A regional group of fire and rescue services is tendering for a passive walking exoskeleton. It is worn on the legs and trunk and takes the weight of a backpack to the ground. Crews carry hose, cutting gear and air supplies up to an incident, then stand for long periods under the load, and back and knee injuries are frequent. There is nowhere to charge equipment on the way.

The exoskeleton must carry the services' existing pack (420 mm high, 280 mm wide, 170 mm deep, with its own shoulder straps). It must fit over boots up to 85 mm wide at the heel. It will be used in rain and mud and hosed down afterwards. A crew member must be able to shed the pack unaided and take the legs off for transport without tools. Spares will be tendered separately, so bearings and screws must follow ISO or DIN sizes.

The maker is a small equipment firm. It has or can buy sewing, sheet work, welding, machining, polymer printing, moulding, casting, forging, composites, springs and coatings.

| Need | Target or limit |
|---|---|
| Yearly volume | 100 |
| Pack load | 35 kg walking, 70 kg standing |
| Mass without pack | 5.3 kg at most |
| Width across the legs, standing, mid-size wearer | 480 mm at most |
| Wearer's height | 1.68 to 1.80 m |
| Wearer's waist | 850 to 1,100 mm |
| Thigh swing, pack on | 10° back to 90° forward |
| Leg swing to the side | 25° outward |
| Knee bend | 150°, as in a full kneel |
| Ankle pitch | 20° each way |
| Price to the services | €8,000 each |

---

**What one leg has to carry**

In walking, one leg at a time takes the whole pack: 35 kg × 9.81 = 343 N. Standing on two legs under 70 kg gives the same 343 N each. With a factor of three, the leg is sized for 1,030 N.

The pack's weight, taken over the middle of its shelf, acts about 0.24 m behind the leg's thrust, so it also tilts the frame back with 343 × 0.24 = 82 N m, or twice that at 70 kg. The load changes legs at every step, and each leg stands 190 mm from the middle. The back frame therefore sees 343 × 0.19 = 65 N m to one side, then to the other.

**From the pack to the hips**

The pack sits on a shelf behind the waist. The shelf is folded from 3 mm 5052 sheet and lies on an upright brace. A spine carries the tilting moment up to a shoulder harness. It is a milled 7075 I-section, 30 by 16 mm with a 2 mm web above the belt. Its section modulus is about 890 mm³, so 82 N m gives at most 92 MPa, and 184 at 70 kg. In one-leg walking the 65 N m adds up to 65,000 / 750 = 87 MPa sideways, or 179 at the worst corner. The spine sits in a 3.5 mm deep groove in the lumbar plate. The groove's flanks take the reversing 65 N m, which spares the two screws.

For the belt I weigh a rigid hoop against hinged links. A hoop made for a 1,100 mm waist stands about 40 mm off each side of an 850 mm one (250 mm / π, halved). Links on upright pins close round the waist yet stay stiff against vertical load.

The hinge at the lumbar plate lies 188 mm from the hip pivot and bears 343 × 0.188 = 65 N m. The hinge at the hip mount bears 23 N m. So the four rear hinges on each side are 12 mm thick on 6 mm pins, and the others 8 mm thick on 4 mm pins.

**A hip that swings far enough**

A hinge at the belt would sit about 140 mm above the wearer's hip joint and drag the cuffs along the thigh. I put the main pivot down at that joint. Its fork allows 80° forward, which is short of the 90° asked. Three small hinges above it add 8° each.

In stance the leg's thrust passes ahead of those three pins, so the load holds them on their front stops. Hollow polyurethane buffers keep them there in the swing. On those stops the thigh moves from 15° back to 104° forward. A fore-aft pin above gives 30° outward, and a journal in the thigh rod gives 50° of twist each way.

That journal has to bear the moment of every hip stop. I size the hip stops for 115 N m, about 130 N on a foot caught 0.9 m below. On the 13.96 mm root this is 115,000 / 267 = 430 MPa before any notch effect. The 11.56 mm waist between the bushes sees about 70 N m, or 70,000 / 152 = 460 MPa. That leaves 7075 almost nothing, so the yoke is milled from pre-hardened 450 HB steel. The journal runs in two bushes set apart in the rod.

**A knee that weight locks**

A clutch could hold a bent knee. At 30° the knee stands about 0.42 × sin 15° = 0.11 m ahead of the load line, so the clutch would hold 37 N m at every step, before any factor. That adds mass and cost on both legs, and both are already tight. I let weight lock the knee when it is straight.

A single pivot could lock in the same way, but a human knee rolls and slides as it bends, and the cuffs would rub. Two crossed links, 54 mm between pivots, follow it better. At straight they cross 18 mm behind the load line, so weight presses the front bosses of the two plates together through a bumper. The price is that the leg carries only within 5.6° of straight. Past that the pack drops onto the wearer, who may fall. A brake would have to bear the clutch's 37 N m at 30°, and 343 × 0.42 × sin 45° = 102 N m at 90°. So belt and harness must be drawn tight enough to catch the pack without a drop, and trials on an overhead safety line must show that wearers keep their feet with 35 kg; if they don't, the knee needs the clutch after all.

The plates fold to 155°, past a kneeling wearer's 150°, so the fold stop never bears body or pack.

A spring in the thigh tube helps the knee straighten through a 2 mm rope. It pulls about 75 N at straight on a 5.6 mm lever, or 0.42 N m, and more as the knee bends.

**Struts and length settings**

Each strut is a 6061 tube, 26 by 21 mm with a 1.5 mm wall. Its area is 121 mm², so 1,030 N gives 9 MPa. The hip stops' 115 N m bends the thigh tube far harder: 115,000 / 820 = 140 MPa, about half of 6061's yield. The stress at its lock hole, where part of that moment acts, is still to be worked out. Carbon tube is the obvious rival. The four tubes together weigh 0.35 kg, and carbon of the same section would save about 0.14 kg. It would also need reinforcing at every pin and screw hole. At this price aluminium wins.

A rod slides in each tube and is held by a 6 mm pin in holes 10 mm apart. The shank's rod is 7075. The thigh's has to bear the hip stops' 115 N m. At a lock hole its section modulus is about 420 mm³, which gives 115,000 / 420 = 274 MPa, and 2.2 times that, some 600, at the hole's edge. 7075 yields at about 500, and if the rod gives way the wearer can fall. So the thigh rod is milled from the yoke's steel, which yields at about 1,100. The thigh has six settings over 50 mm and the shank five over 40 mm. About 64 mm of rod still lies in the liner at the longest setting. A sunken button on the front draws the pin. The thigh rod pulls right out, so the legs come off without tools.

**Ankle and boot**

Two crossed pivots give 25° of pitch and 15° of roll each way. A hollowed upright stands on a spring-steel sole plate under the heel. The heel cup is 90 mm wide inside, which leaves 85 mm for the boot between the rivet caps of the instep straps. Heel and instep straps hold it on.

**Making 100 a year**

Shells, lock housings and heel cups differ from right to left, so each mould would serve only 100 or 200 pieces a year. I print these in PA12, which allows windows, ribs and sleeves in one piece but needs 0.2 to 0.3 mm of play at most fits. Apart from the steel yoke and thigh rod, loaded joints are milled from 7075 and hard-anodised. Flat parts are laser-cut, and pins and rollers are turned. Knee links, barrel forks and struts serve both sides unchanged.

**Bought parts, mud and water**

Bushes are ISO 3547, bronze-backed with PTFE, and run dry. The knee's thrust washers are stainless DIN 988 rings and run greased. Screws are ISO 10642 and ISO 7380. Buckles, webbing rings, ropes and hardened belt pins are bought. There is no wiring. The two knee ropes run inside the thigh tubes and knee plates, and lie bare between the plates when the knee bends. Nothing is sealed: tubes drain at their lower ends, and grit can reach the bushes.

**Assembly and service**

Each liner and lock housing is bonded to its tube, and bushes are pressed in before their joints go together. Shell, plunger, spring and barrel fork then go in from the knee end. Knee, foot and hip follow as finished groups. The leg is screwed to the belt from inside, and the pads and straps of cuffs, belt and harness go on last. Because the fork is screwed, the spring, rope and shell can be renewed. Belt pins come out once their clips are off.

**Check against the brief**

- *Volume, 100:* met for the printed, milled, turned and cut pieces, which need no mould or die. The 26 by 21 mm strut tube may need its own drawing die; to be settled with the supplier.
- *35 kg walking, 70 kg standing:* not shown for 35 kg. A usual step bends the loaded knee some 15 to 20°, past the 5.6° that carries, so the knee trials must settle whether crews can walk straight-legged or need the clutch. The spine's fatigue under the reversing load, at its holes and with its hard coat, must be worked out; then the whole is to be proof-loaded and tested. On stairs and bent knees the wearer carries most of the pack, and the services must be asked whether that will do. Missed for 70 kg standing: the prop must stand before more than 35 kg goes on, and it is still to be worked out.
- *Mass, 5.3 kg:* missed. I estimate 6.3 to 6.4 kg, to be weighed. Steel instead of aluminium in the thigh rods accounts for 0.2 kg of it. The prop adds more, and carbon tubes save only 0.14 kg. Would the services accept a heavier frame?
- *Width, 480 mm:* met, 420 mm over the heel-clamp screws.
- *Height, 1.68 to 1.80 m:* the settings cover it by body proportions: thigh and shank are each about a quarter of the height, so 120 mm changes each by 30 mm, within 50 and 40; to be tested on wearers.
- *Waist, 850 to 1,100 mm:* met on geometry, about 825 to 1,125 mm.
- *Thigh, 10° back to 90° forward:* met, 15° and 104°.
- *Side swing, 25°:* met, 30°.
- *Knee, 150°:* met, 155°.
- *Ankle, 20°:* met, 25° each way.
- *Pack and boot:* the pack rests on the shelf and is strapped to the spine; an 85 mm boot just fits between the instep rivets, with nothing to spare, so the cup must be widened by at least its printing tolerance; to be tried on the services' boots.
- *Legs off without tools:* met by the lock buttons.
- *Shedding the pack unaided:* missed. Buckles and hook-and-loop keepers open by hand, but the load strap's buckle sits on the pack's right side, behind the wearer's back, and may be hard to reach. It must give way to one that opens by a cord led to the chest. The cord's way under the arm, the pull it needs and a grip that can't snag and drop the pack are still to be worked out, then tested on wearers.
- *Rain, mud and hosing:* to be tested, above all the unsealed bushes.
- *ISO or DIN bearings and screws:* met. The locks' M3 screws would hold at 6 mm, but ISO 10642 begins at 8 mm, so they are 8 mm long and end 0.5 mm short of the rod. The flanged bushes at hip and ankle are 7 mm long, the shortest that ISO 3547 lists for their bores. Two of them need an eye 12.6 mm thick, which keeps their ends 0.6 mm apart. The knee's thrust washers are 10 by 16 by 1 mm, a DIN 988 size.
- *Price, €8,000:* not costed; every piece must be priced before the offer. Printed shells, aluminium tubes and the knee without a clutch serve it; the prop and the hard steel of the thigh rods don't.

Other weak spots remain. The harness takes the tilting moment, about 82 / 0.33 = 250 N at the shoulders in walking. The trials must also show how long wearers can bear that. Standing under 70 kg it is 500 N and can pull the wearer over backward, so a telescopic prop from the ground to the shelf, 1.07 m up, must then take the pack. Its tubes and lock, a foot for soft ground, its hold on the shelf and its place in walking are still to be worked out. A thin edge, about 0.3 mm, is left beside the yoke slot in each lock housing, and must be thickened or cut away.

The model that follows has neither the prop nor the load strap's new buckle and cord, and its heel cups and lock housings are still to be changed as said. Its release waits for these, the open stress sums, the knee trials and other tests, and the services' answers on mass and on stairs.

design.py (build123d, millimetres) builds the pieces and their assembly, and ends with product, the parts list, where each made piece names the folder of its shop programs. Its other words: bodies: what moves as one, the first standing still; joins: how the copies of a body hold; joints: a tree, each at 0 in the pose drawn; stops: copies that meet at the end of a range; loops: pins that close a linkage; couples: gears, screws, belts and cables; springs: their two ends; cables: drawn only; order: each copy with the way it comes from, and how far; show: about six seconds of the product at work; stands: false if it is held, hung or bolted down; mounted: what a wall, door or bench holds; set: formed after fitting; carries: the load of its use; yearly: how many are made in a year; spec: the ratings, loads, sizes and flows of such a product; tools: tool points with their payload. Part 1 of 4:

FILE: design.py
"""Passive load-bearing walking exoskeleton: pack shelf, link belt, two jointed legs and two heel stirrups.

x is forward, y the wearer's left, z up. Leg pieces are drawn for the right leg, so their +y faces the wearer.
"""

from functools import cache
from math import acos, asin, atan2, ceil, cos, degrees, hypot, radians, sin, sqrt, tan

from build123d import *


# ---------------------------------------------------------------- sizes
POSE = {"right": dict(chain=8, hip=8, knee=35.5, ankle=0), "left": dict(chain=-0.5, hip=-10, knee=3, ankle=0)}
SIDES = {"right": 1, "left": -1}

# Link belt
BELT_Z, BELT_Y, BELT_H, BELT_T = 1043, 174, 46, 8
LINK_PITCH, END_LINK, MOUNT_PITCH, LUMBAR_PITCH = 34, 46, 60, 160
FRONT_HEADINGS, REAR_HEADINGS = (23, 44, 62), (21, 38, 56)  # the last rear link closes on the lumbar plate
REAR_T, REAR_STEP = 12, 25  # the links behind the hip carry the pack; the first thickens so far from its front pin
BELT_PIN_PLAY, CLIP_PLAY, BELT_FLEX = 0.08, 0.2, 15  # the play has room for the hard coat
# Thickness at the hinge; the spans of the inner knuckles; pin, its length and head; groove, outside and thickness of its E-clip DIN 6799
LIGHT_HINGE = dict(t=BELT_T, knuckles=((-15, -5), (5, 15)), relief=1.5, pin=4, length=48, head=(6.5, 1), clip=(3.2, 7, 0.6))
HEAVY_HINGE = dict(t=REAR_T, knuckles=((-17, 17),), relief=2.5, pin=6, length=49, head=(9, 1), clip=(4, 9, 0.7))
KNUCKLE_GAP, NOTCH_PLAY, NOTCH_R = 0.15, 1, 1.6
BORE_RELIEF = 0.3  # a loaded inner knuckle is drilled so much over its pin at both ends, which keeps the pin off the bore's edge
VENT_D, VENT_Z, RECESS_W, RECESS_L, RECESS_DEEP = 8, 9, 14, 34, 1.5
MOUNT_W, MOUNT_TOP, MOUNT_RIM, MOUNT_EDGE, MOUNT_SCREWS = 44, 29, 5, 3, (-7, 7)
LUMBAR_SCREWS, LUMBAR_SEAT, LUMBAR_WAIST, LUMBAR_WAIST_R = (-12, 12), 20, 18, 12  # half the width of the full-height seat; height of the arms
SPINE_GROOVE, SPINE_FIT = 3.5, 0.08  # the groove's flanks keep the spine from rocking as the load changes legs

# Back frame and shelf
PAYLOAD_KG, STANDING_KG = 35, 70
SPINE_W, TAIL_T, TAIL_KNEE, TAIL_L, TAIL_ANGLE, TAIL_R = 30, 8, 1008, 59, 32, 40
SPINE_T, SPINE_FLANGE, SPINE_TOP = 16, 2.5, 1378
SPINE_BAYS = ((1014, 1050, 10), (1068, 1164, 2), (1180, 1360, 2))  # from, to, web: an I between its screws; the lowest web holds a screw
BACK_T, BACK_TOP, BACK_SCREWS, BACK_SCREW_Y, BACK_THREAD, CUSHION_T = 4, 1388, (1172, 1368), 8, 10, 10
SHELF_Z, SHELF_T, SHELF_W, SHELF_L, SHELF_LIP, LIP_ANGLE, SHELF_DROP = 1070, 3, 210, 136, 38, 25, 48
SHELF_SCREWS, SHELF_LIP_R = (32, 72, 117), 10
SHELF_WINDOWS, SHELF_WINDOW_R = ((24, 60, 46, 96), (70, 124, 12, 96)), 12  # back from, to; aside from, to
BRACE_T, BRACE_RAIL, BRACE_CENTRE, BRACE_R, BRACE_W, BRACE_HOLES = 8, 11, (-22, 8), 81, 16, (206, 221, 236, 251)

# Hip chain
HIP_Y, SWING_Z = 190, 1020
CHAIN_W, CHAIN_T, CHAIN_R, RIM = 28, 24, 5, 0.8
BLOCK_TOP, BLOCK_CROWN = 39, 7
SWING_OUT, SWING_R, SWING_W, ABDUCTION = 3, 8, 16, (-10, 30)
SWING_DROP, CHAIN_HINGES, CHAIN_PITCH, CHAIN_FLEX, END_RIM = 28, 3, 27, (-2, 8), 2.2  # the leg's thrust passes ahead of all three pins, so the chain stands on its front stops
BUFFER_D, BUFFER_BORE, BUFFER_L, BUFFER_HOLE, BUFFER_DEEP, BUFFER_AT = 4, 1.5, 10, 4.6, 7, (-8.5, 7.5)  # two in each hinge keep it on those stops in the swing; hollow, so that they have room to swell
TONGUE_R, TONGUE_T, TONGUE_RISE, ROOT_R = 6.5, 9, 8.5, 3.2
SOCKET_L, SOCKET_TOP, SOCKET_R = 21, 7.5, 2.7
PIN, PIN_PRESS, CHAIN_BUSH, CHAIN_BUSH_L, CROSS_BUSH_L, SIDE_PLAY = 6, 0.025, 8, 8, 10, 0.2
# Ground pins that run, f7, in ISO 3547 bushes: length, length of the pressed seat, depth of the M4 thread in the end
PINS = {"Chain": (20, 7, 6), "Cross": (28, 5.5, 0), "Lock": (16, 0, 6), "Upper barrel": (15, 7, 6), "Lower barrel": (36, 7, 0)}
HIP_AHEAD, HIP_DROP, HIP_BOSS, HIP_NECK, HIP_HEEL_R, HIP_RELIEF_R, HIP_FLEX = 8, 43, 16, 18, 4.5, 8, (-39, 80)  # with the chain on its front stops the thigh swings from 15 back
FORK_GAP, EYE_T, HIP_EYE, ANKLE_EYE, CHEEK_R = 14.8, 12.6, 10.5, 12.5, 4
HIP_FLOOR, HIP_ROOF, LUG_REACH, LUG_R = 14.2, 24.5, 16.2, 2
HIP_WEB_END, HIP_HEEL_PLAY = 3, 0.3  # the fork's web ends so far below the pivot, and meets the yoke's gusset before the heel meets its base
PIVOTS, PIVOT_BUSH_L = {"Hip": (12, 14, 20), "Ankle": (10, 12, 18)}, 7  # shaft; outside and flange of its two ISO 3547 bushes; the shortest length listed for them
SHAFT_HEAD, SHAFT_HEAD_T, WASHER_T = 16, 1.5, 1.2
PRESS, SHAFT_FIT, KNEE_PIN_FIT, PIN_CHAMFER, LEAD_IN = 0.02, 0.02, 0.02, 0.5, 0.4  # PRESS comes off the hole of a bought m6 dowel, which sits 0.012 to 0.03 tight
SPANNER_D, SHAFT_SPANNER, KNEE_SPANNER = 2, (3, 2), (7, 2)  # holes for a pin spanner: from the axis, depth
COLLAR_W, COLLAR_T, COLLAR_R, YOKE_BASE, COLLAR_H = 31, 22, 5, 3.5, 6
JOURNAL, JOURNAL_WAIST, JOURNAL_TIP, JOURNAL_L, TWIST = 14, 11.6, 10, 41, 50  # the stops lie beyond a hip's own turn
JOURNAL_ROOT, JOURNAL_BLEND, WAIST_FROM, TIP_FROM = 1.5, 5, 15, 23  # radii of its root and its two steps; where the steps run out, below the yoke's base
SWIVEL_BUSH, SWIVEL_FLANGE, SWIVEL_BUSH_L, TIP_BUSH, TIP_BUSH_L = 16, 22, 12, 12, 10  # ISO 3547 bushes at the journal's root and tip
TIP_BUSH_DEEP, TIP_BORE = 32.5, 10.5  # the lower bush's shoulder in the rod, and the bore beyond it, which drains into the slot
HUB_W, HUB_T, HUB_L, HUB_R, HUB_ROOT = 10, 19, 15, 3, 1.5  # a pad on each flat of the thigh rod gives the upper bush its wall
JOURNAL_FIT = 0.04  # f7 once it is plated
KEEPER_PIN, KEEPER_L, KEEPER_Z, KEEPER_PLAY = 3, 14, 36.5, (0.8, 0.2)  # play above and below the pin: the bush's flange bears the load

# Struts and length locks
THIGH_L, THIGH_MOUTH, SHANK_L, SHANK_ROD_OUT = 372, 59, 265, 25
TUBE_W, TUBE_T, TUBE_R, TUBE_WALL, GLUE = 26, 21, 5, 1.5, 0.2
ROD_W, ROD_T, ROD_R, ROD_IN, ROD_SLOT, ROD_TIP, PRINT_PLAY = 20, 15, 2, 95, 10, 1, 0.3
ROD_KEY = 3  # two bevelled rear corners: a rod enters one way round only
LOCK_L, LOCK_T, LOCK_SEAT, SHELL_GAP = 72, 27, 20.5, 1.5
LOCK_LIP = 11  # from the mouth to the tube: at the shortest setting the thigh rod's pads lie in it
LOCK_ROWS = ((0, 48), (3, 52), (9, 52), (12.5, 2 * LOCK_SEAT), (48, 2 * LOCK_SEAT), (56, 32), (LOCK_L, 32))  # from the mouth, width
GUARD, GUARD_T = ((15, 2, 0), (31.5, 2, 6), (31.5, 57, 6), (15, 68, 0)), 20  # the rib in front, in which the button lies sunk
GUARD_SLOT_X, GUARD_SLOT_Z, GUARD_SLOT_R = 25.5, (15, 23), 2.2
LOCK_PIN_Z, LOCK_SCREWS, LOCK_PITCH, LOCK_HOLE, LOCK_STROKE = 40, (24, 56), 10, 6.1, 6.5
THIGH_STEPS, SHANK_STEPS = range(-3, 3), range(-2, 3)  # for wearers of 1.65 to 1.83 m
BUTTON_W, BUTTON_T, REAR_PAD_L, REAR_PAD_W, REAR_PAD_T, YOKE_W, YOKE_T = 14, 3.5, 54, 16, 6, 20, 3
LIMIT_W, LIMIT_L, LIMIT_T, LIMIT_PLAY, INSERT_L = 14, 42, 2, 0.2, 3
CHEEK_W, CHEEK_L, CHEEK_RAMP, LOCK_PAD_T = 21, 49, 3, 2  # the limit plate lies sunk in this cheek, on the thigh under foam
LOCK_SPRING = dict(wire=0.9, outer=11, active_coils=4, free_length=21.5)  # 10 N at rest, 20 N pressed

# Knee: a crossed four-bar between two barrel hinges. Pivots (x, z) from the barrel of their own plate
BARREL_R, BARREL_L, BARREL_SEAT, BARREL_ROCK, PLUG_L, PLUG_PLAY = 10, 38, 11, 3, 24, 0.15
BARREL_RECESS, BARREL_RECESS_DEEP = 13, 0.8
PLUG_SCREW_X, SHELL_SCREW_Z, FORK_SCREW_Z, BARREL_BUSH_L = 5, 18, 29, 8
PLATE_T, PLATE_EDGE, TAB_W, TAB_TOP, LAP_R, LAP_GAP = 14, 2, 22, 6.5, 15, 0.2
THIGH_REAR, THIGH_FRONT, SHANK_REAR, SHANK_FRONT = (-37, -42), (3, -60), (-15, 42), (28, 32)
THIGH_WINDOW, SHANK_WINDOW, WINDOW_R = ((-16, -41), (-3, -44), (-2, -26)), ((-1.5, 21), (11.5, 28.5), (1.5, 29)), 3.2
REAR_BOSS, FRONT_BOSS, KNEE_LINK, KNEE_LINK_T = 10.5, 12.6, 54, 8
KNEE_FLEX = 155  # further than a kneeling wearer's knee, so that the fold stop never bears the pack or the body
KNEE_LEAN = 4  # of the shank strut at straight: the links then cross 18 behind the load line, and weight holds the knee on its stop
FOLD_STOP, FOLD_LUG_R, FOLD_ROOT_R = (-43, -27), 3, 6.2  # top of the face on which a lug of each plate meets the other when folded
KNEE_PIN, KNEE_BUSH, KNEE_SEAT, KNEE_HEAD, KNEE_SCREW, FLANGE_T, END_PLAY = 10, 12, 3.5, 18, 5, 1, 0.15
KNEE_WASHER = 16  # outside of a DIN 988 ring for the knee pin, as thick as the bush's flange
BUMPER_D, BUMPER_L = 6, 6
CORD, CORD_HOLE, CORD_WAY_D, CORD_ANCHOR = 2, 4, 5, (19, 41)
EYE_SLOT_AT, EYE_SLOT_D, EYE_SLOT_W = (15.5, 48.5), 25, 3  # for the cord's lower eye
SHEAVES = {"roller": (11, 8, (-5, -15)), "sheave": (14.5, 11, (-16.5, -57))}  # rim, root, place in the thigh plate
SHEAVE_BORE, SHEAVE_W, SHEAVE_GROOVE, GUIDE_PIN = 4.1, 5, 2.4, 4
KNEE_SPRING = dict(wire=2.2, outer=16.4, active_coils=28, free_length=160)
SPRING_STRAIGHT, SPARE_STROKE, PLUNGER_HEAD, PLUNGER_STEM, PLUNGER_BORE = 134, 8, 10, 11, 6

# Ankle and stirrup
ANKLE_BLOCK, ROLL_SINK, ROLL_RISE, ANKLE_ROLL, ANKLE_PITCH = 27, 8, 28, 15, 25
ROD_SEAT = 12
BLOCK_LIP, BLOCK_LIP_H = 1, 3
UPRIGHT_R, UPRIGHT_H, PITCH_FLOOR, CROSS_CORNER, FLUTE_DEEP, HOLLOW_DEEP = 15, 73.5, 14.5, 15, 2.5, 19
FLUTE_X, FLUTE_TOP, FLUTE_R, UPRIGHT_SLOTS, UPRIGHT_SLOT_R = 5.5, -30, 3.2, ((-32, -37), (-46, -51)), 3.4
HOLLOW_W, HOLLOW_Z, HOLLOW_R, SPIGOT_IN, SPIGOT_WALL = 24, (16, 49), 5.5, 8, 3  # heights above the sole plate
SOLE_T, SOLE_PAD_T, SOLE_W, SOLE_SCREW_X, SOLE_RIVETS, SOLE_RIVET_HOLE = 2.5, 4, 52, 8, (16, 35), 3.3
FOOT_Y, CUP_HALF, CUP_WALL, CUP_RIM, CUP_FLOOR = 64, 45, 2.5, 1, 2
HEEL_STRAP_W, HEEL_STRAP_Z, INSTEP_STRAP_W = 38, -11, 25
CLAMP_W, CLAMP_T, CLAMP_PITCH, CLAMP_SCREW_Z, CLAMP_THREAD = 23, 3, 10, -20, 8  # the heel strap is screwed on round this plate
HEEL_RIVETS, INSTEP_RIVETS, STRAP_END = (90, 110), (-90, -68), 9  # round the heel and the instep; webbing beyond the last rivet
HEEL_X, HEEL_R, INSTEP_AT, INSTEP_ANGLE, INSTEP_R = -32, 38, (33, 65.5), 35, 32
CUP_SIDE = ((-31, -2, 0), (28, -2, 0), (26, 30, 14), (58, 68, 6), (45, 91, 6), (14, 72, 30), (-57, 73, 6), (-57, 49, 6), (-33, 33, 14))
CUP_FIELD = ((-27, 9, 3), (23, 9, 3), (21, 32, 19), (52, 68, 2), (43, 84, 2), (15, 67, 35), (-52, 68, 2), (-52, 52, 2), (-28, 36, 19))  # inside the rim

# Cuffs: the limb is two half rounds of radius r, 2 e apart. Outlines are (round the limb from the strut's side, up, corner radius)
PAD_T, SHELL_T, WEB_T, SHELL_BEVEL, SADDLE = 5, 4, 2.5, 1.6, 13
WEBBING, BAND_W, LOOP_L, RING_WIRE, RING_GAP, PANEL = 1.5, 90, 26, 4, 12, (74, 106)
BAND_RIVETS, LOOP_RIVETS, LOOP_RIVET_X, LOOP_LAP, CAP_D, CAP_T = (-28, 28), (-30, 0, 30), 9.5, 24, 9, 1
TAIL_END, TAPES, TAPE_W, TAPE_T = 50, {"loop": (5, 72), "hook": (5, 49)}, 75, 1  # angles round the limb: 42 cm2 of hook and loop or more
PATCH, PATCH_H, PATCH_T = (130, 170), 80, 3
THIGH_TILT = 1  # of the wearer's leg to the thigh strut; with the knee on its stop, the two cuffs stand parallel
CUFFS = {
    "thigh": dict(
        r=79, e=11, x=5, z=-240, tilt=THIGH_TILT, band_z=-10, panel=(-58, 54), flat_from=45, rivet_at=231, span=(-THIGH_L + BARREL_SEAT, -THIGH_MOUTH - LOCK_L - SHELL_GAP),
        shell=((-78, -56, 14), (-26, -112, 20), (10, -108, 20), (97, -67, 6), (97, 43, 6), (-2, 90, 25), (-78, 70, 12)),
        windows=(((17, -86, 9), (79, -62, 3), (79, 37, 3), (16, 67, 9)), ((-29, 69, 5), (-60, 61, 5), (-60, 32, 5), (-29, 23, 5)),
                 ((-30, 12, 5), (-60, 21, 5), (-60, -21, 5), (-30, -35, 5)), ((-30, -46, 4), (-60, -32, 4), (-60, -56, 4), (-28, -91, 4))),
        ribs=(((5, 2), (44, -3), (72, 42)), ((44, -3), (73, -42)), ((71, -68), (71, 46))),
        pad=((-345, -54, 10), (-290, -64, 60), (-110, -68, 60), (-24, -112, 20), (16, -113, 20), (102, -72, 10), (104, 57, 16), (3, 108, 25), (-110, 68, 60), (-290, 60, 60), (-345, 44, 10))),
    "calf": dict(
        r=61, e=7, x=0, z=-115, tilt=THIGH_TILT + KNEE_LEAN, band_z=5, panel=(-47, 64), flat_from=28, rivet_at=234, span=(-BARREL_SEAT, -SHANK_L + LOCK_L + SHELL_GAP),
        shell=((-58, -56, 10), (-11, -77, 14), (21, -72, 14), (58.5, -48, 5), (58.5, 60, 5), (6, 90, 14), (-32, 88, 14), (-58, 44, 10)),
        windows=(((25, -55, 4), (40.5, -45, 3), (40.5, 55, 3), (15, 69, 4)), ((-27, 69, 4), (-42, 44, 4), (-42, 7, 4), (-27, 4, 4)),
                 ((-27, -6, 4), (-42, -4, 4), (-42, -46, 4), (-25, -55, 4))),
        ribs=(),
        pad=((-270, -42, 10), (-225, -52, 60), (-80, -56, 40), (-21, -78, 14), (23, -76, 14), (64, -47, 10), (64, 67, 10), (6, 97, 14), (-40, 95, 14), (-80, 70, 40), (-225, 68, 60), (-270, 58, 10))),
}

# Belt pad, harness and pack straps
BELT_PAD_T, BELT_PAD_R, BELT_WEB_W, BUCKLE_X, BUCKLE_PARTING, BAR_D = 10, 40, 50, 124, 20, 3
BELT_TAIL_LINKS = 2  # the webbing's tails, 145 long, are tucked behind the end link and so many more: waists of 825 to 1,125
BELT_PAD = ((0, -62, 0), (300, -62, 20), (338, -30, 20), (362, -28, 6), (362, 35, 6), (268, 35, 40), (130, 98, 60), (0, 98, 0))  # from the spine to the right
BINDINGS = {"upper": ((130, 95, 57), (267, 32, 43), (356, 32)), "lower": ((299, -59, 17), (329, -34))}  # middle lines of the pad's edge tapes
BINDING_W, BINDING_T, KEEPER_LOOP_L, KEEPER_LOOP_WALL, KEEPER_LOOP_GAP, BELT_KEEPER_AT = 5.5, 1, 9, 1.5, 6, 0.45
BUCKLES = {50: (48, 13), 25: (11, 10), 20: (19, 8)}  # by webbing: from the middle to a bar, thickness
SHOULDER_AT, SHOULDER_SLOPE = (105, 1366), 22
PACK_STRAP_W, PACK_STRAP_T, PACK_STRAP_X, PACK_STRAP_TOP, PACK_STRAP_CROWN = 62, 10, 113, 117, -46
PIPING_W, PIPING_RISE, SEAM_FROM_END, SEAM_W, SLIDER_Y = 5, 1, 112, 3, 98
HARNESS_W, HARNESS_T, HARNESS_X, HARNESS_TOP = 50, 4, 100, 96
CHEST_Z, CHEST_W, KEEPER_X, SIDE_W, HARNESS_SIDE_W, TAIL_HANG = 1344, 20, -36, 25, 38, 105
HARNESS_Y, HARNESS_END, HARNESS_BUCKLE_Z, HARNESS_SIDE_Z = 118, 1342, 1322, 1262
HARNESS_TAB, ADJUSTER_SEWN, ADJUSTER_END = 30, 1238, 1190  # each side takes in 55 and lets out 95
LOAD_STRAP_Z, LOAD_BUCKLE_X, LOAD_TAIL = 1324, -46, 60
LADDER_Y, LADDER_Z, TAIL_Y, TAIL_Z = 116, 1240, 128, 1218
HARNESS_RIVETS, SIDE_RIVETS = ((74, 1370), (98, 1370)), ((56, 1162), (56, 1182))  # on the back plate (to the side, height)
PACK_ROWS = ((0, 132, 126), (30, 158, 139), (80, 162, 140), (130, 158, 140), (175, 153, 138), (225, 164, 140), (285, 160, 138),
             (335, 142, 132), (375, 116, 121), (402, 94, 107), (419, 70, 84))  # height, depth, half width
PACK_FRONT_R, PACK_REAR_R = 24, 60

# ---------------------------------------------------------------- worked-out sizes
PITCHES = {3: 0.5, 4: 0.7, 5: 0.8}
CLEAR, THREAD_L, RIVET_HOLE = {3: 3.4, 4: 4.5, 5: 5.5}, 11, 4.2  # screw holes, depth of blind M5 threads
SUNK_HEAD = {3: 6.72, 4: 9, 5: 11.2}  # ISO 10642
BUTTON_HEAD = {3: (5.7, 1.65), 4: (7.6, 2.2), 5: (9.5, 2.75)}  # ISO 7380

LAST_HEADING = degrees(asin((BELT_Y - LUMBAR_PITCH / 2) / LINK_PITCH - sum(sin(radians(a)) for a in REAR_HEADINGS)))
LUMBAR_X = -MOUNT_PITCH / 2 - LINK_PITCH * sum(cos(radians(a)) for a in (*REAR_HEADINGS, LAST_HEADING))
SPINE_X = LUMBAR_X - REAR_T / 2 + SPINE_GROOVE  # its front face
PACK_X = SPINE_X - SPINE_T
REAR_FLEX, FRONT_FLEX, END_EDGE = radians(-CHAIN_FLEX[0]), radians(CHAIN_FLEX[1]), CHAIN_W / 2 - END_RIM
REAR_END = (TONGUE_RISE - END_EDGE * sin(REAR_FLEX)) / cos(REAR_FLEX)  # pin to the two steps of a link's end face, which are the stops
FRONT_END = (TONGUE_RISE - (END_EDGE + REAR_END) * sin(FRONT_FLEX)) / (cos(FRONT_FLEX) - sin(FRONT_FLEX))
CHAIN_PIN_L, LOCK_PIN_L, UPPER_PIN_L, LOWER_PIN_L = (PINS[kind][0] for kind in ("Chain", "Lock", "Upper barrel", "Lower barrel"))
CHAIN_PIN_DEEP, SHAFT_RECESS, SHAFT_L = CHAIN_PIN_L + 0.8, SHAFT_HEAD + 0.4, CHAIN_T - 2 * SHAFT_HEAD_T
GROOVE_W, GROOVE_Z = KEEPER_PIN + sum(KEEPER_PLAY), KEEPER_Z - (KEEPER_PLAY[0] - KEEPER_PLAY[1]) / 2
KNEE_PIN_L = KNEE_SEAT + 2 * FLANGE_T + KNEE_LINK_T + END_PLAY
LOCK_SPRING_L = LOCK_SEAT + LOCK_STROKE - TUBE_W / 2
COLLAR_TOP = HIP_NECK + YOKE_BASE + FLANGE_T
GROOVE_R = JOURNAL_TIP / 2 - KEEPER_PIN / 2 - 0.1
GROOVE_ANGLE = TWIST + degrees(acos(1 - KEEPER_PIN / JOURNAL_TIP) - acos(2 * GROOVE_R / JOURNAL_TIP))
LINER_TOP = ROD_IN - min(THIGH_STEPS) * LOCK_PITCH  # it bears the rod's tip at every setting
YOKE_Y = TUBE_T / 2 + PRINT_PLAY
LIMIT_Y = YOKE_Y + YOKE_T + LIMIT_PLAY
CHEEK_Y = LIMIT_Y + LIMIT_T
BARREL_END = BARREL_L / 2 - BARREL_RECESS_DEEP
SHANK_MOUTH = ANKLE_BLOCK + SHANK_ROD_OUT  # above the roll pin
PLUG_TOP = BARREL_SEAT + PLUG_L
SHELL_SEAT = SADDLE - 0.3  # under the heads of the shell screws
SOLE_Y = FOOT_Y + CUP_HALF  # the sole plate's inner end
CLAMP_SCREWS = (-CLAMP_PITCH / 2, CLAMP_PITCH / 2)
ROLL_FLOOR = EYE_T / 2 * (sin(radians(ANKLE_ROLL)) + cos(radians(ANKLE_ROLL)))


def polar(x, y, r, angle):
    return x + r * cos(radians(angle)), y + r * sin(radians(angle))


def forward(angle):
    """A swing of what hangs below toward the front."""
    return Rot(0, -angle, 0)


def knee(flexion):
    """Where the shank plate lies in the thigh plate's frame."""
    turn = forward(KNEE_LEAN - flexion)
    a, b = (Vector(p[0], 0, p[1]) - (turn * Pos(q[0], 0, q[1])).position for p, q in ((THIGH_REAR, SHANK_FRONT), (THIGH_FRONT, SHANK_REAR)))
    way = (b - a).normalized()
    return Pos((a + b) / 2 + Vector(way.Z, 0, -way.X) * sqrt(KNEE_LINK**2 - (b - a).length ** 2 / 4)) * turn


def link_angle(flexion, pivot, end):
    """The direction of a knee link from its pivot on the thigh plate, counted from straight down toward the front."""
    p = (knee(flexion) * Pos(end[0], 0, end[1])).position
    return degrees(atan2(p.X - pivot[0], pivot[1] - p.Z))


def knee_swing(flexion):
    """How far the shank plate has turned on the inner link; the link's own swing makes up the rest of the flexion."""
    return flexion - link_angle(0, THIGH_FRONT, SHANK_REAR) + link_angle(flexion, THIGH_FRONT, SHANK_REAR)


# The cord comes straight down the strut's axis onto the roller, and slants from there to the sheave; it touches nothing else
ROLLER, GUIDE = (Vector(x, 0, z) for _, _, (x, z) in SHEAVES.values())
ROLLER_R, GUIDE_R = ((root + CORD) / 2 for _, root, _ in SHEAVES.values())
ROLLER_D, SHEAVE_D = (rim for rim, _, _ in SHEAVES.values())
CORD_SLANT = atan2(ROLLER.X - GUIDE.X, ROLLER.Z - GUIDE.Z) - asin((GUIDE_R - ROLLER_R) / (GUIDE - ROLLER).length)
SLANT = Vector(-sin(CORD_SLANT), 0, -cos(CORD_SLANT))
OFF_ROLLER, ONTO_SHEAVE = (at + Vector(-SLANT.Z, 0, SLANT.X) * r for at, r in ((ROLLER, ROLLER_R), (GUIDE, GUIDE_R)))
ROLLER_FLOOR, SHEAVE_FLOOR = -TAB_W / 2 - 4, GUIDE.Z + SHEAVE_D / 2 + 0.5
ANCHOR = Vector(CORD_ANCHOR[0], 0, CORD_ANCHOR[1])


def cord_run(flexion):
    """The cord's free length from the sheave to the shank plate, and its angle behind straight down."""
    reach = (knee(flexion) * Pos(ANCHOR)).position - GUIDE
    return sqrt(reach.length**2 - GUIDE_R**2), atan2(-reach.X, -reach.Z) + asin(GUIDE_R / reach.length)


def cord_span(flexion):
    free, angle = cord_run(flexion)
    return free + GUIDE_R * angle


CORD_STROKE = round(cord_span(KNEE_FLEX) - cord_span(0))
TO_STOP = (knee(0).inverse() * Pos(THIGH_FRONT[0], 0, THIGH_FRONT[1])).position - Vector(SHANK_FRONT[0], 0, SHANK_FRONT[1])
BUMPER_WAY = TO_STOP.normalized()
BUMPER_AT = Vector(SHANK_FRONT[0], 0, SHANK_FRONT[1]) + BUMPER_WAY * FRONT_BOSS
BUMPER_DEEP = BUMPER_L - (TO_STOP.length - 2 * FRONT_BOSS)
CORD_WAYS = [(Vector(0, 0, TAB_TOP), Vector(0, 0, -1), CORD_WAY_D, TAB_TOP - ROLLER.Z - ROLLER_R),  # place, direction, diameter, depth
             (ONTO_SHEAVE + SLANT * 14, -SLANT, CORD_HOLE, (ONTO_SHEAVE - OFF_ROLLER).length + 10)]


def buffer_length(side):
    """From the floor of its hole to the next link's shoulder: 13 % under its free length on the front stop, 29 % on the rear one."""
    angle = radians(POSE[side]["chain"])
    return round(BUFFER_DEEP - REAR_END + TONGUE_RISE / cos(angle) - BUFFER_AT[0] * tan(angle), 1)


def spring_length(side):
    return round(SPRING_STRAIGHT - CORD_STROKE * knee_swing(POSE[side]["knee"]) / knee_swing(KNEE_FLEX), 1)


# ---------------------------------------------------------------- sketch and feature helpers
def runs(wraps, closed=False):
    """The straight runs (start, end, heading) of a line drawn taut past circles (x, y, r): r > 0 turns left, r < 0 right."""
    out = []
    for (x0, y0, r0), (x1, y1, r1) in zip(wraps, [*wraps[1:], wraps[0]] if closed else wraps[1:]):
        angle = atan2(y1 - y0, x1 - x0) - asin((r1 - r0) / hypot(x1 - x0, y1 - y0))
        left = Vector(-sin(angle), cos(angle))
        out.append((Vector(x0, y0) - left * r0, Vector(x1, y1) - left * r1, Vector(cos(angle), sin(angle))))
    return out


def taut(wraps, closed=False, aside=0.0):
    """That line's edges, moved aside to its left."""
    lines = [(a + Vector(-h.Y, h.X) * aside, b + Vector(-h.Y, h.X) * aside, h) for a, b, h in runs(wraps, closed)]
    edges = []
    for k, (a, b, h) in enumerate(lines):
        edges.append(Edge.make_line(a, b))
        if (closed or k + 1 < len(lines)) and (b - (after := lines[(k + 1) % len(lines)][0])).length > 1e-6:
            edges.append(Edge.make_tangent_arc(b, h, after))
    return edges


def outline(*wraps):
    """The face inside a line drawn taut, anticlockwise, round these circles."""
    return Face(Wire(taut(wraps, closed=True)))


def rounded(corners):
    """The face of a polygon whose corners (x, y, r) are rounded."""
    if sum(a[0] * b[1] - b[0] * a[1] for a, b in zip(corners, [*corners[1:], corners[0]])) < 0:
        corners = corners[::-1]
    return outline(*(corner(*three) for three in zip([corners[-1], *corners], corners, [*corners[1:], corners[0]])))


def corner(before, here, after, aside=0.0):
    """The circle that rounds a corner (x, y, r), for a line that runs aside to the left of the corner's legs."""
    p = Vector(here[:2])
    a, b = (p - Vector(before[:2])).normalized(), (Vector(after[:2]) - p).normalized()
    r = here[2] if a.cross(b).Z > 0 else -here[2]
    centre = p + Vector(-(a + b).Y, (a + b).X) * ((r + aside) / (1 + a.dot(b)))
    return centre.X, centre.Y, r


def blend_between(a, b, r):
    """The circle of a hollow blend on the way from one circle (x, y, r) of an outline to the next."""
    apart, to_a, to_b = hypot(b[0] - a[0], b[1] - a[1]), a[2] + r + 0.1, b[2] + r + 0.1
    return *polar(*a[:2], to_a, degrees(atan2(b[1] - a[1], b[0] - a[0]) - acos((apart**2 + to_a**2 - to_b**2) / (2 * apart * to_a)))), -r


def bent(*corners):
    """The circles of an open line through corners (x, y, r)."""
    return [(*corners[0][:2], 0), *(corner(*three) for three in zip(corners, corners[1:], corners[2:])), (*corners[-1][:2], 0)]


def both_ways(half):
    """The corners of an outline that is symmetric about x = 0, from those of its right half."""
    half = [c for c in half if c[0]]
    return [*half, *((-x, y, r) for x, y, r in half[::-1])]


def ribbon(wraps, width, end_r=0):
    """The face of a strip along a taut line."""
    left, right = taut(wraps, aside=width / 2), taut(wraps, aside=-width / 2)
    ends = [Edge.make_line(left[0] @ 0, right[0] @ 0), Edge.make_line(left[-1] @ 1, right[-1] @ 1)]
    face = Face(Wire([*left, *right, *ends]))
    face = face if face.normal_at().Z > 0 else -face
    tips = [v for v in face.vertices() if min((Vector(v) - e @ k).length for e in ends for k in (0, 1)) < 1e-5]
    return face.fillet_2d(end_r, tips) if end_r else face


def lead(x, y, r, angle, length):
    """A point on the tangent to a circle at this angle, length further on anticlockwise."""
    return (*polar(*polar(x, y, r, angle), length, angle + 90), 0)


def length_of(wraps):
    return sum(e.length for e in taut(wraps))


def middle_of(wraps, run):
    """How far along a taut line the middle of one of its straight runs lies."""
    edges = taut(wraps)
    return sum(e.length for e in edges[: 2 * run]) + edges[2 * run].length / 2


def rolled(course, t, flat, bevel=0.0):
    """A blank of thickness t laid along a course: the flat's x runs along the course, its y along z. bevel narrows the right-hand face."""
    edges = taut(course)
    starts = [sum(e.length for e in edges[:k]) for k in range(len(edges))]

    def laid(p, out):
        k = max([0, *(k for k, s in enumerate(starts) if s <= p.X)])
        share = (p.X - starts[k]) / edges[k].length
        way = edges[k] % min(max(share, 0), 1)
        here = edges[k] @ 0 + way * (p.X - starts[k]) if k % 2 == 0 else edges[k] @ share
        return here + Vector(way.Y * out, -way.X * out, p.Y)

    box = flat.bounding_box()
    solid = Solid.extrude(Pos(0, 0, box.min.Y - 3) * ribbon(course, t), (0, 0, box.size.Y + 6))
    for wire in flat.wires():
        walls = []
        for edge in wire.edges():
            count = max(ceil(edge.length / 2.5), 5)
            shares = [k / count for k in range(count + 1)]
            hand = 1 if flat.is_inside(edge @ 0.5 + Vector(0, 0, 1).cross(edge % 0.5) * 0.05) else -1
            rails = [[laid(edge @ u + Vector(0, 0, hand).cross(edge % u) * bevel * (0.5 + out / t), out) for u in shares] for out in (-t / 2 - 0.2, t / 2 + 0.2)]
            walls.append(Face.make_surface_from_curves(*(Edge.make_spline(rail, parameters=shares) for rail in rails)))
        parts = solid.split(Shell(walls), keep=Keep.ALL)
        probe = laid(edge @ 0.5 + Vector(0, 0, hand).cross(edge % 0.5) * (1 + bevel), 0)
        solid = next(p for p in parts if p.is_inside(probe))
    return solid


def strap(course, width, t=WEBBING):
    """Plain webbing along the whole of a course."""
    with BuildPart() as part:
        extrude(ribbon(course, t), amount=width / 2, both=True)
    return part.part


def turned(*points):
    """A solid of revolution about z from (radius, z) points."""
    return Solid.revolve(Face(Wire.make_polygon([(r, 0, z) for r, z in points])), 360, Axis.Z)


def facing(at, way):
    """A place whose z points this way."""
    return Location(Plane(at, z_dir=way))


def drill(at, way, d, depth, mouth=0.0, point=180):
    """Cuts a hole into the piece in hand, with a 90 degree mouth of that diameter and a drill's point of that angle."""
    top = [(0, -0.5), (mouth / 2, -0.5), (mouth / 2, 0), (d / 2, (mouth - d) / 2)] if mouth else [(0, -0.5), (d / 2, -0.5)]
    add(facing(at, way) * turned(*top, (d / 2, depth), (0, depth + d / 2 * tan(radians(90 - point / 2)))), mode=Mode.SUBTRACT)


def seat(at, way, d, length, both=False):
    """Cuts a through hole for a pin or bush, with a lead-in at its mouth or at both ends."""
    drill(at, way, d, length + 1, d + 2 * LEAD_IN)
    if both:
        drill(Vector(at) + way * length, -way, d, 1, d + 2 * LEAD_IN)


def tap(at, way, d, depth):
    """Cuts a blind thread, with its core hole two pitches deeper."""
    drill(at, way, d, depth)
    drill(at, way, d - PITCHES[d], depth + 2 * PITCHES[d], point=140)


def across(face, t):
    """A side view (x, z) as a slab t thick in y."""
    return Solid.extrude(Plane.XZ.offset(-t / 2) * face, (0, -t, 0))


def slab(w, t, r, z0, z1, x=0.0):
    """A bar with round corners, from z0 to z1."""
    return Solid.extrude(Pos(x, 0, z0) * rounded([(i * w / 2, j * t / 2, r) for i, j in ((1, -1), (1, 1), (-1, 1), (-1, -1))]), (0, 0, z1 - z0))


def brick(x0, x1, y0, y1, z0, z1):
    return Solid.make_box(x1 - x0, y1 - y0, z1 - z0, Plane((x0, y0, z0)))


def edges_at(part, axis, value):
    """The edges that lie in the plane square to an axis (0, 1, 2) at this value."""
    return part.edges().filter_by(lambda e: all(abs(tuple(e @ u)[axis] - value) < 1e-4 for u in (0, 0.3, 1)))


def left_hand(right):
    with BuildPart() as part:
        add(right)
        mirror(about=Plane.XZ, mode=Mode.REPLACE)
    return part.part


X, Y, Z = Vector(1, 0, 0), Vector(0, 1, 0), Vector(0, 0, 1)


# ---------------------------------------------------------------- link belt
def hinge_end(x, way, male, hinge=LIGHT_HINGE):
    """Cuts the knuckles at the end whose pin stands at x; way points out of the link."""
    reach, edges = hinge["t"] / 2 + NOTCH_PLAY, [-BELT_H, *(z for span in hinge["knuckles"] for z in span), BELT_H]
    spans = [(z0 - KNUCKLE_GAP, z1 + KNUCKLE_GAP) for z0, z1 in zip(edges[::2], edges[1::2])] if male else hinge["knuckles"]
    root, tip = x - way * reach, x + way * reach
    for z0, z1 in spans:
        add(across(rounded([(root, z0, NOTCH_R), (tip, z0, 0), (tip, z1, 0), (root, z1, NOTCH_R)]), 2 * reach), mode=Mode.SUBTRACT)
    seat((x, 0, BELT_H / 2), -Z, hinge["pin"] + BELT_PIN_PLAY, BELT_H, both=True)


def bore_reliefs(x, hinge):
    """(Place, direction, diameter, depth) at the two outer ends of the inner knuckles whose pin stands at x."""
    return [((x, 0, way * (hinge["knuckles"][-1][1] - KNUCKLE_GAP)), Z * -way, hinge["pin"] + BORE_RELIEF, hinge["relief"]) for way in (1, -1)]


def loaded_end(x, way, hinge):
    hinge_end(x, way, True, hinge)
    for hole in bore_reliefs(x, hinge):
        drill(*hole, point=118)


def belt_bar(x0, x1, t=BELT_T):
    """A link's blank: a flat bar with fully rounded edges about its two pins."""
    return Solid.extrude(Pos(0, 0, -BELT_H / 2) * outline((x0, 0, t / 2), (x1, 0, t / 2)), (0, 0, BELT_H))


def belt_recess(hole, t=BELT_T, faces=(-1,)):
    reach = (RECESS_L - RECESS_W) / 2
    for face in faces:
        add(Pos(LINK_PITCH / 2, face * t / 2, 0) * across(outline((0, -reach, RECESS_W / 2), (0, reach, RECESS_W / 2)), 2 * RECESS_DEEP), mode=Mode.SUBTRACT)
    for z in (-VENT_Z, VENT_Z):
        drill((LINK_PITCH / 2, -t / 2, z), Y, hole, t + 1)


def make_belt_link():
    with BuildPart() as part:
        add(belt_bar(0, LINK_PITCH))
        hinge_end(0, -1, male=True)
        hinge_end(LINK_PITCH, 1, male=False)
        belt_recess(VENT_D)
    return part.part


def make_belt_rear_link():
    with BuildPart() as part:
        add(belt_bar(0, LINK_PITCH, REAR_T))
        loaded_end(0, -1, HEAVY_HINGE)
        hinge_end(LINK_PITCH, 1, male=False, hinge=HEAVY_HINGE)
        belt_recess(VENT_D, REAR_T, faces=(-1, 1))
    return part.part


def make_belt_step_link():
    """The link behind the hip mount: like those ahead of it, but its rear end thickens for a heavy hinge."""
    with BuildPart() as part:
        add(belt_bar(0, LINK_PITCH, REAR_T))
        add(brick(-REAR_T, REAR_STEP, -REAR_T, REAR_T, -BELT_H, BELT_H), mode=Mode.SUBTRACT)
        add(belt_bar(0, REAR_STEP))
        loaded_end(0, -1, LIGHT_HINGE)
        hinge_end(LINK_PITCH, 1, male=False, hinge=HEAVY_HINGE)
        belt_recess(VENT_D)
    return part.part


def make_belt_end_link():
    with BuildPart() as part:
        add(belt_bar(0, END_LINK + BELT_T))
        add(across(rounded([(-10, -BELT_H / 2, 0), (END_LINK, -BELT_H / 2, 20), (END_LINK, BELT_H / 2, 20), (-10, BELT_H / 2, 0)]), BELT_T + 2), mode=Mode.INTERSECT)
        hinge_end(0, -1, male=True)
        belt_recess(RIVET_HOLE)
        add(across(outline((END_LINK - 12, -10, 2.2), (END_LINK - 11, 0, 5), (END_LINK - 12.1, 10, 2.2), (END_LINK - 43, 0, -30)), BELT_T + 2), mode=Mode.SUBTRACT)
    return part.part


def make_hip_mount():
    top, face = SWING_Z + BLOCK_TOP - BELT_Z, -BELT_T / 2
    with BuildPart() as part:
        add(Pos(0, -MOUNT_RIM / 2) * across(rounded(both_ways([(MOUNT_W / 2, -BELT_H / 2, 0), (MOUNT_W / 2, MOUNT_TOP, 10)])), BELT_T + MOUNT_RIM))
        fillet(edges_at(part, 1, face - MOUNT_RIM).filter_by(lambda e: e.center().Z > 1 - BELT_H / 2), MOUNT_EDGE)
        add(belt_bar(-MOUNT_PITCH / 2, MOUNT_PITCH / 2))
        for way in (-1, 1):
            hinge_end(way * MOUNT_PITCH / 2, way, male=False)
        # The hip block bears upward on the roof of this pocket
        pocket = rounded(both_ways([(CHAIN_W / 2 + 0.1, -BELT_H, 0), (CHAIN_W / 2 + 0.1, top, BLOCK_CROWN - 0.5)]))
        add(Pos(0, face - MOUNT_RIM) * across(pocket, 2 * MOUNT_RIM), mode=Mode.SUBTRACT)
        for z in MOUNT_SCREWS:
            drill((0, -face, z), -Y, CLEAR[5], BELT_T + 1, SUNK_HEAD[5])
    return part.part


def make_lumbar_plate():
    """A seat for the spine, and two solid arms that each end in one knuckle."""
    flank, pin, knuckle = (SPINE_W + SPINE_FIT) / 2, LUMBAR_PITCH / 2, HEAVY_HINGE["knuckles"][0][1] - KNUCKLE_GAP
    top, waist, neck = BELT_H / 2, LUMBAR_WAIST / 2, pin - REAR_T / 2
    upper = [(LUMBAR_SEAT, top, 3), (LUMBAR_SEAT + top - waist, waist, LUMBAR_WAIST_R), (neck - knuckle + waist, waist, LUMBAR_WAIST_R), (neck, knuckle, 3), (pin + REAR_T, knuckle, 0)]
    with BuildPart() as part:
        add(belt_bar(-pin, pin, REAR_T))
        add(across(rounded(both_ways([*((x, -z, r) for x, z, r in upper), *upper[::-1]])), REAR_T + 2), mode=Mode.INTERSECT)
        for x in (-pin, pin):
            drill((x, 0, top), -Z, HEAVY_HINGE["pin"] + BELT_PIN_PLAY, BELT_H)
            for hole in bore_reliefs(x, HEAVY_HINGE):
                drill(*hole, point=118)
        add(brick(-flank, flank, -REAR_T, SPINE_GROOVE - REAR_T / 2, -BELT_H, BELT_H), mode=Mode.SUBTRACT)
        for z in LUMBAR_SCREWS:
            drill((0, REAR_T / 2, z), -Y, CLEAR[5], REAR_T + 1, SUNK_HEAD[5])
    return part.part


def belt_pins():
    """The hinge points of the belt's right half, from the lumbar plate to the tip of the end link."""
    rear, front = [(-MOUNT_PITCH / 2, -BELT_Y)], [(MOUNT_PITCH / 2, -BELT_Y)]
    for heading in (*REAR_HEADINGS, LAST_HEADING):
        rear.append(polar(*rear[-1], LINK_PITCH, 180 - heading))
    for heading, length in zip(FRONT_HEADINGS, (LINK_PITCH, LINK_PITCH, END_LINK)):
        front.append(polar(*front[-1], length, heading))
    return rear[::-1] + front

def belt_pad_course(out=0.0):
    """Inside the links, from the left end link round the back to the right one; this far outside the pad's middle."""
    right = belt_pins()
    right[-1] = polar(*right[-1], 12, FRONT_HEADINGS[-1])
    line, inside = [(x, -y) for x, y in right[::-1]] + right, (BELT_T + BELT_PAD_T) / 2 - out
    ends = [(*polar(x, y * hand, inside, hand * (FRONT_HEADINGS[-1] + 90)), 0) for hand in (-1, 1) for x, y in right[-1:]]
    bends = [corner(a, (*b, BELT_PAD_R + out), c, inside + (REAR_T - BELT_T) / 2 * (b[0] < 0)) for a, b, c in zip(line, line[1:], line[2:])]
    return [ends[0], *bends, ends[1]]


def belt_pad_blank():
    course = belt_pad_course()
    return course, BELT_PAD_T, Pos(length_of(course) / 2, 0) * rounded(both_ways(BELT_PAD))


def binding_blank(edge):
    """A tape that is bonded along the pad's upper or lower edge, on its outer face."""
    course = belt_pad_course((BELT_PAD_T + BINDING_T) / 2)
    stretch = length_of(course) / length_of(belt_pad_course())
    half = [(along * stretch, *rest) for along, *rest in BINDINGS[edge]]
    return course, BINDING_T, Pos(length_of(course) / 2, 0) * ribbon(bent(*((-along, *rest) for along, *rest in half[::-1]), *half), BINDING_W)


def make_belt_binding(edge):
    with BuildPart() as part:
        add(rolled(*binding_blank(edge)))
    return part.part


def make_belt_pad():
    with BuildPart() as part:
        add(rolled(*belt_pad_blank()))
    return part.part


def round_bar(x, y):
    """The turn of webbing round a buckle's bar."""
    return x, y, -(BAR_D + WEBBING) / 2


def belt_webbing_course():
    """From behind the end link to the buckle, round its bar, and back between the links and the pad."""
    pins, r = belt_pins(), 30
    link = Pos(*pins[-2]) * Rot(0, 0, FRONT_HEADINGS[-1])
    start, tip = ((link * Pos(x, (BELT_T + WEBBING) / 2)).position for x in (7, END_LINK))
    x, y, turn = round_bar(BUCKLE_X, -BUCKLES[BELT_WEB_W][0])
    centre, behind = polar(tip.X, tip.Y, r, FRONT_HEADINGS[-1] + 90), BELT_T / 2 + 2.5 * WEBBING
    line = pins[::-1][: BELT_TAIL_LINKS + 2]
    tail = [corner(a, (*b, r), c, -behind) for a, b, c in zip(line, line[1:], line[2:])]
    end = polar(*polar(*line[-1], 12, FRONT_HEADINGS[-1 - BELT_TAIL_LINKS]), behind, FRONT_HEADINGS[-1 - BELT_TAIL_LINKS] + 90)
    return [(start.X, start.Y, 0), (*centre, r), (x, y, -turn), (*centre, 2 * WEBBING - r), *tail, (*end, 0)]


BELT_RIVET_AT = LINK_PITCH / 2 - 7  # along the webbing


def make_belt_webbing():
    link = Pos(*belt_pins()[-2]) * Rot(0, 0, FRONT_HEADINGS[-1])
    with BuildPart() as part:
        add(strap(belt_webbing_course(), BELT_WEB_W))
        for z in (-VENT_Z, VENT_Z):
            drill((link * Pos(LINK_PITCH / 2, BELT_T / 2, z)).position, polar(0, 0, 1, FRONT_HEADINGS[-1] + 90), RIVET_HOLE, 1.5 * WEBBING)
    return part.part


# ---------------------------------------------------------------- back frame and shelf
def spine_outline():
    """In the side view, with the front face at x = 0 and the belt's centre at height 0. Below the shelf it thins into the tail."""
    top, knee_z, half, lean = SPINE_TOP - BELT_Z, TAIL_KNEE - BELT_Z, TAIL_T / 2, radians(TAIL_ANGLE)
    tip = polar(-half, knee_z, TAIL_L, -90 - TAIL_ANGLE)
    front, rear = (polar(*tip, way * half, -TAIL_ANGLE) for way in (1, -1))
    return rounded([(0, top, 2), (-SPINE_T, top, 5), (-SPINE_T, rear[1] - (rear[0] + SPINE_T) / tan(lean), TAIL_R), (*rear, 1), (*front, 1),
                    (0, knee_z - half * tan(lean / 2), TAIL_R + half)])


SPINE_TAPS = [(0, hand * BACK_SCREW_Y, z - BELT_Z) for z in BACK_SCREWS for hand in (-1, 1)]
SPINE_RIVETS = [(0, hand * BACK_SCREW_Y, LOAD_STRAP_Z - BELT_Z) for hand in (-1, 1)]


def make_spine():
    """It passes the pack's tilting moment up to the harness."""
    r = SPINE_T / 2 - SPINE_FLANGE
    with BuildPart() as part:
        add(across(spine_outline(), SPINE_W))
        for low, high, web in SPINE_BAYS:
            bay = outline((-SPINE_T / 2, low - BELT_Z + r, r), (-SPINE_T / 2, high - BELT_Z - r, r))
            for hand in (-1, 1):
                add(Pos(0, hand * SPINE_W / 2) * across(bay, SPINE_W - web), mode=Mode.SUBTRACT)
        for z in LUMBAR_SCREWS:
            drill((0, 0, z), -X, CLEAR[5], SPINE_T + 1)
        for at in SPINE_TAPS:
            tap(at, -X, 4, BACK_THREAD)
        for at in SPINE_RIVETS:
            drill(at, -X, RIVET_HOLE, SPINE_FLANGE + 1)
    return part.part


def back_plate_flat():
    """Two cross arms for the harness, the upper one deepest at the spine, and two stiles behind the cushion."""
    with BuildSketch() as flat:
        add(rounded(both_ways([(38, 1164, 10), (48, 1153, 6), (66, 1153, 8), (66, 1191, 8), (40, 1191, 8), (40, 1346, 10), (108, 1360, 8), (108, 1380, 8), (30, BACK_TOP, 40)])))
        add(rounded(both_ways([(35, 1180, 12), (35, 1346, 12)])), mode=Mode.SUBTRACT)
        with Locations([(y, z + BELT_Z) for _, y, z in SPINE_TAPS]):
            Circle(CLEAR[4] / 2, mode=Mode.SUBTRACT)
        with Locations([(hand * y, z) for y, z in HARNESS_RIVETS + SIDE_RIVETS for hand in (-1, 1)]):
            Circle(RIVET_HOLE / 2, mode=Mode.SUBTRACT)
    return flat.sketch.face()


def make_back_plate():
    with BuildPart() as part:
        extrude(Plane.YZ * back_plate_flat(), amount=BACK_T, dir=X)
    return part.part


def cushion_flat():
    with BuildSketch() as flat:
        add(rounded(both_ways([(40, 1150, 10), (40, 1198, 10), (96, 1216, 20), (100, 1338, 20), (50, 1348, 10), (50, BACK_TOP, 14)])))
        with Locations([(0, z) for z in BACK_SCREWS]):
            SlotCenterToCenter(2 * BACK_SCREW_Y, 12, mode=Mode.SUBTRACT)
    return flat.sketch.face()


def make_back_cushion():
    with BuildPart() as part:
        extrude(Plane.YZ * cushion_flat(), amount=CUSHION_T, dir=X)
    return part.part


def shelf_course():
    """In the side view, from the flange's lower edge to the lip; the origin is the top of the shelf at the spine."""
    deck = -SHELF_T / 2
    return bent((deck, -SHELF_DROP), (deck, deck, 1.5 * SHELF_T), (-SHELF_L, deck, 1.5 * SHELF_T), polar(-SHELF_L, deck, SHELF_LIP, 180 - LIP_ANGLE))


def shelf_flange():
    """The flange as seen from the front (to the side, height)."""
    return both_ways([(SPINE_W, -SHELF_DROP, 20), (SHELF_W / 2, -14, 3), (SHELF_W / 2, 30, 0)])


def shelf_windows():
    """(Back from the spine, to the side)."""
    return [rounded([(x, hand * y, SHELF_WINDOW_R) for x, y in ((x0, y0), (x1, y0), (x1, y1), (x0, y1))])
            for x0, x1, y0, y1 in SHELF_WINDOWS for hand in (-1, 1)]


def make_shelf():
    with BuildPart() as part:
        add(across(ribbon(shelf_course(), SHELF_T), SHELF_W))
        extrude(Plane.YZ * rounded(shelf_flange()), amount=SHELF_L + SHELF_LIP, dir=-X, mode=Mode.INTERSECT)
        fillet(part.edges().filter_by(lambda e: abs(e.length - SHELF_T) < 1e-3 and e.center().X < -SHELF_L - SHELF_LIP / 2), SHELF_LIP_R)
        for window in shelf_windows():
            extrude(Rot(0, 0, 180) * window, amount=SHELF_T, dir=-Z, mode=Mode.SUBTRACT)
        for x in SHELF_SCREWS:
            drill((-x, 0, 0), -Z, CLEAR[4], SHELF_T + 1)
        for z in LUMBAR_SCREWS:
            drill((0, 0, BELT_Z + z - SHELF_Z), -X, CLEAR[5], SHELF_T + 1)
    return part.part


BRACE_FRONT_TAPS = [(0, 0, BELT_Z + z - SHELF_Z + SHELF_T) for z in LUMBAR_SCREWS]
BRACE_TOP_TAPS = [(SHELF_T - x, 0, 0) for x in SHELF_SCREWS]


def brace_flat():
    """Rail and perforated quadrant under the shelf, in the side view; the origin is the inside corner of the shelf."""
    rail, foot, relief = BRACE_RAIL, SHELF_T - SHELF_DROP, SHELF_T + 0.5
    with BuildSketch() as flat:
        with Locations(BRACE_CENTRE):
            Circle(BRACE_R + BRACE_W / 2)
        Polygon((0, -relief), (-relief, 0), (-SHELF_L, 0), (-SHELF_L, -100), (-26, -100), (-9, -74), (0, foot), align=None, mode=Mode.INTERSECT)
        Polygon((-92, 0), (6 - SHELF_L, 0), (6 - SHELF_L, -5), (14 - SHELF_L, -rail - 3), (-92, -rail - 3), align=None)
        fillet(vertices().filter_by(lambda v: abs(v.Y + rail + 3) < 1e-3 and v.X > 15 - SHELF_L), 5.5)
        with BuildSketch(mode=Mode.PRIVATE) as window:
            with Locations(BRACE_CENTRE):
                Circle(BRACE_R - BRACE_W / 2)
            Polygon((-18, -rail), (-120, -rail), (-120, -90), (-36, -90), (-18, -58), align=None, mode=Mode.INTERSECT)
            fillet(window.vertices(), 5.5)
        add(window.sketch, mode=Mode.SUBTRACT)
    return flat.sketch.face()


def brace_holes():
    return [Vector(x, -BRACE_T / 2, z) for angle in BRACE_HOLES for x, z in [polar(*BRACE_CENTRE, BRACE_R, angle)]]


def make_shelf_brace():
    with BuildPart() as part:
        add(across(brace_flat(), BRACE_T))
        for at in brace_holes():
            drill(at, Y, VENT_D, BRACE_T + 1)
        for at in BRACE_FRONT_TAPS:
            tap(at, -X, 5, THREAD_L)
        for at in BRACE_TOP_TAPS:
            drill(at, -Z, 4, BRACE_RAIL + 4)
    return part.part


# ---------------------------------------------------------------- hip chain
def hip_block_end():
    """The block seen along the abduction pin. The two facets of its end are the stops."""
    outer, inner = CHAIN_T / 2 - SWING_OUT, CHAIN_T / 2 + SWING_OUT - RIM
    low = [(SWING_R - reach * sin(radians(angle))) / cos(radians(angle)) for reach, angle in ((outer, ABDUCTION[1]), (inner, -ABDUCTION[0]))]
    return outline((-CHAIN_T / 2, -low[0], 0), (-SWING_OUT, 0, SWING_R - 0.3), (inner - SWING_OUT, -low[1], 0), (CHAIN_T / 2, RIM - low[1], 0),
                   (CHAIN_T / 2, BLOCK_TOP + 1, 0), (-CHAIN_T / 2, BLOCK_TOP + 1, 0))


def make_hip_block():
    """Its origin is on the chain's centre line at the height of the abduction pin."""
    with BuildPart() as part:
        add(across(rounded(both_ways([(CHAIN_W / 2, -SWING_R, 0), (CHAIN_W / 2, BLOCK_TOP, BLOCK_CROWN)])), CHAIN_T))
        fillet(edges_at(part, 1, -CHAIN_T / 2).filter_by(lambda e: e.center().Z > 0), CHAIN_R)
        extrude(Plane.YZ * hip_block_end(), amount=CHAIN_W, both=True, mode=Mode.INTERSECT)
        half = SWING_W / 2 + SIDE_PLAY
        add(brick(-half, half, -CHAIN_T, CHAIN_T, -2 * SWING_R, SWING_R + 0.5), mode=Mode.SUBTRACT)
        seat((CHAIN_W / 2, -SWING_OUT, 0), -X, PIN, CHAIN_W, both=True)
        for z in MOUNT_SCREWS:
            tap((0, CHAIN_T / 2, BELT_Z + z - SWING_Z), -Y, 5, THREAD_L)
    return part.part


def buffer_holes(pin_z):
    """Their mouths, in the rear step of a link's end face."""
    return [(BUFFER_AT[0], hand * BUFFER_AT[1], pin_z - REAR_END) for hand in (-1, 1)]


def chain_body(top, pin_z):
    """A chain link's body from its shoulder down, with the socket, the blind pin hole and the buffers' holes for the next link."""
    with BuildPart() as part:
        add(slab(CHAIN_W, CHAIN_T, CHAIN_R, pin_z - REAR_END, top))
        chamfer(edges_at(part, 2, top), RIM)
        chamfer(edges_at(part, 2, pin_z - REAR_END), END_RIM)
        add(brick(0, CHAIN_W, -CHAIN_T, CHAIN_T, pin_z - 10, pin_z - FRONT_END), mode=Mode.SUBTRACT)
        add(slab(SOCKET_L, TONGUE_T + 2 * SIDE_PLAY, SOCKET_R, pin_z - 10, pin_z + SOCKET_TOP), mode=Mode.SUBTRACT)
        drill((0, CHAIN_T / 2, pin_z), -Y, PIN, CHAIN_PIN_DEEP, PIN + 2 * LEAD_IN, point=140)
        for at in buffer_holes(pin_z):
            drill(at, Z, BUFFER_HOLE, BUFFER_DEEP)
    return part.part


def tongue(root=0.0):
    """Adds the tongue that stands on a link's shoulder, with this radius at its root."""
    x, z = TONGUE_R + root, -TONGUE_RISE
    foot = [(x + 1, z - 1, 0), (x + 1, z, 0), (x, z + root, -root)] if root else [(x, z - 1, 0)]
    add(across(outline(*foot, (0, 0, TONGUE_R), *((-a, b, r) for a, b, r in foot[::-1])), TONGUE_T))
    seat((0, TONGUE_T / 2, 0), -Y, CHAIN_BUSH, TONGUE_T)


def make_hip_swing_link():
    with BuildPart() as part:
        add(chain_body(-SWING_R, -SWING_DROP))
        knuckle = outline((SWING_R - SWING_OUT, -SWING_R - 1, 0), (-SWING_OUT, 0, SWING_R), (-SWING_R - SWING_OUT, -SWING_R - 1, 0))
        extrude(Plane.YZ * knuckle, amount=SWING_W / 2, both=True)
        seat((SWING_W / 2, -SWING_OUT, 0), -X, CHAIN_BUSH, SWING_W, both=True)
    return part.part


def make_hip_segment():
    with BuildPart() as part:
        add(chain_body(-TONGUE_RISE, -CHAIN_PITCH))
        tongue()
    return part.part


def shaft_seats(x, z, pivot):
    """The bore for a pivot shaft through both cheeks of a fork, with a recess at each end."""
    drill((x, -CHAIN_T / 2, z), Y, PIVOTS[pivot][0], CHAIN_T + 1)
    for way in (-1, 1):
        drill((x, way * CHAIN_T / 2, z), Y * -way, SHAFT_RECESS, SHAFT_HEAD_T)
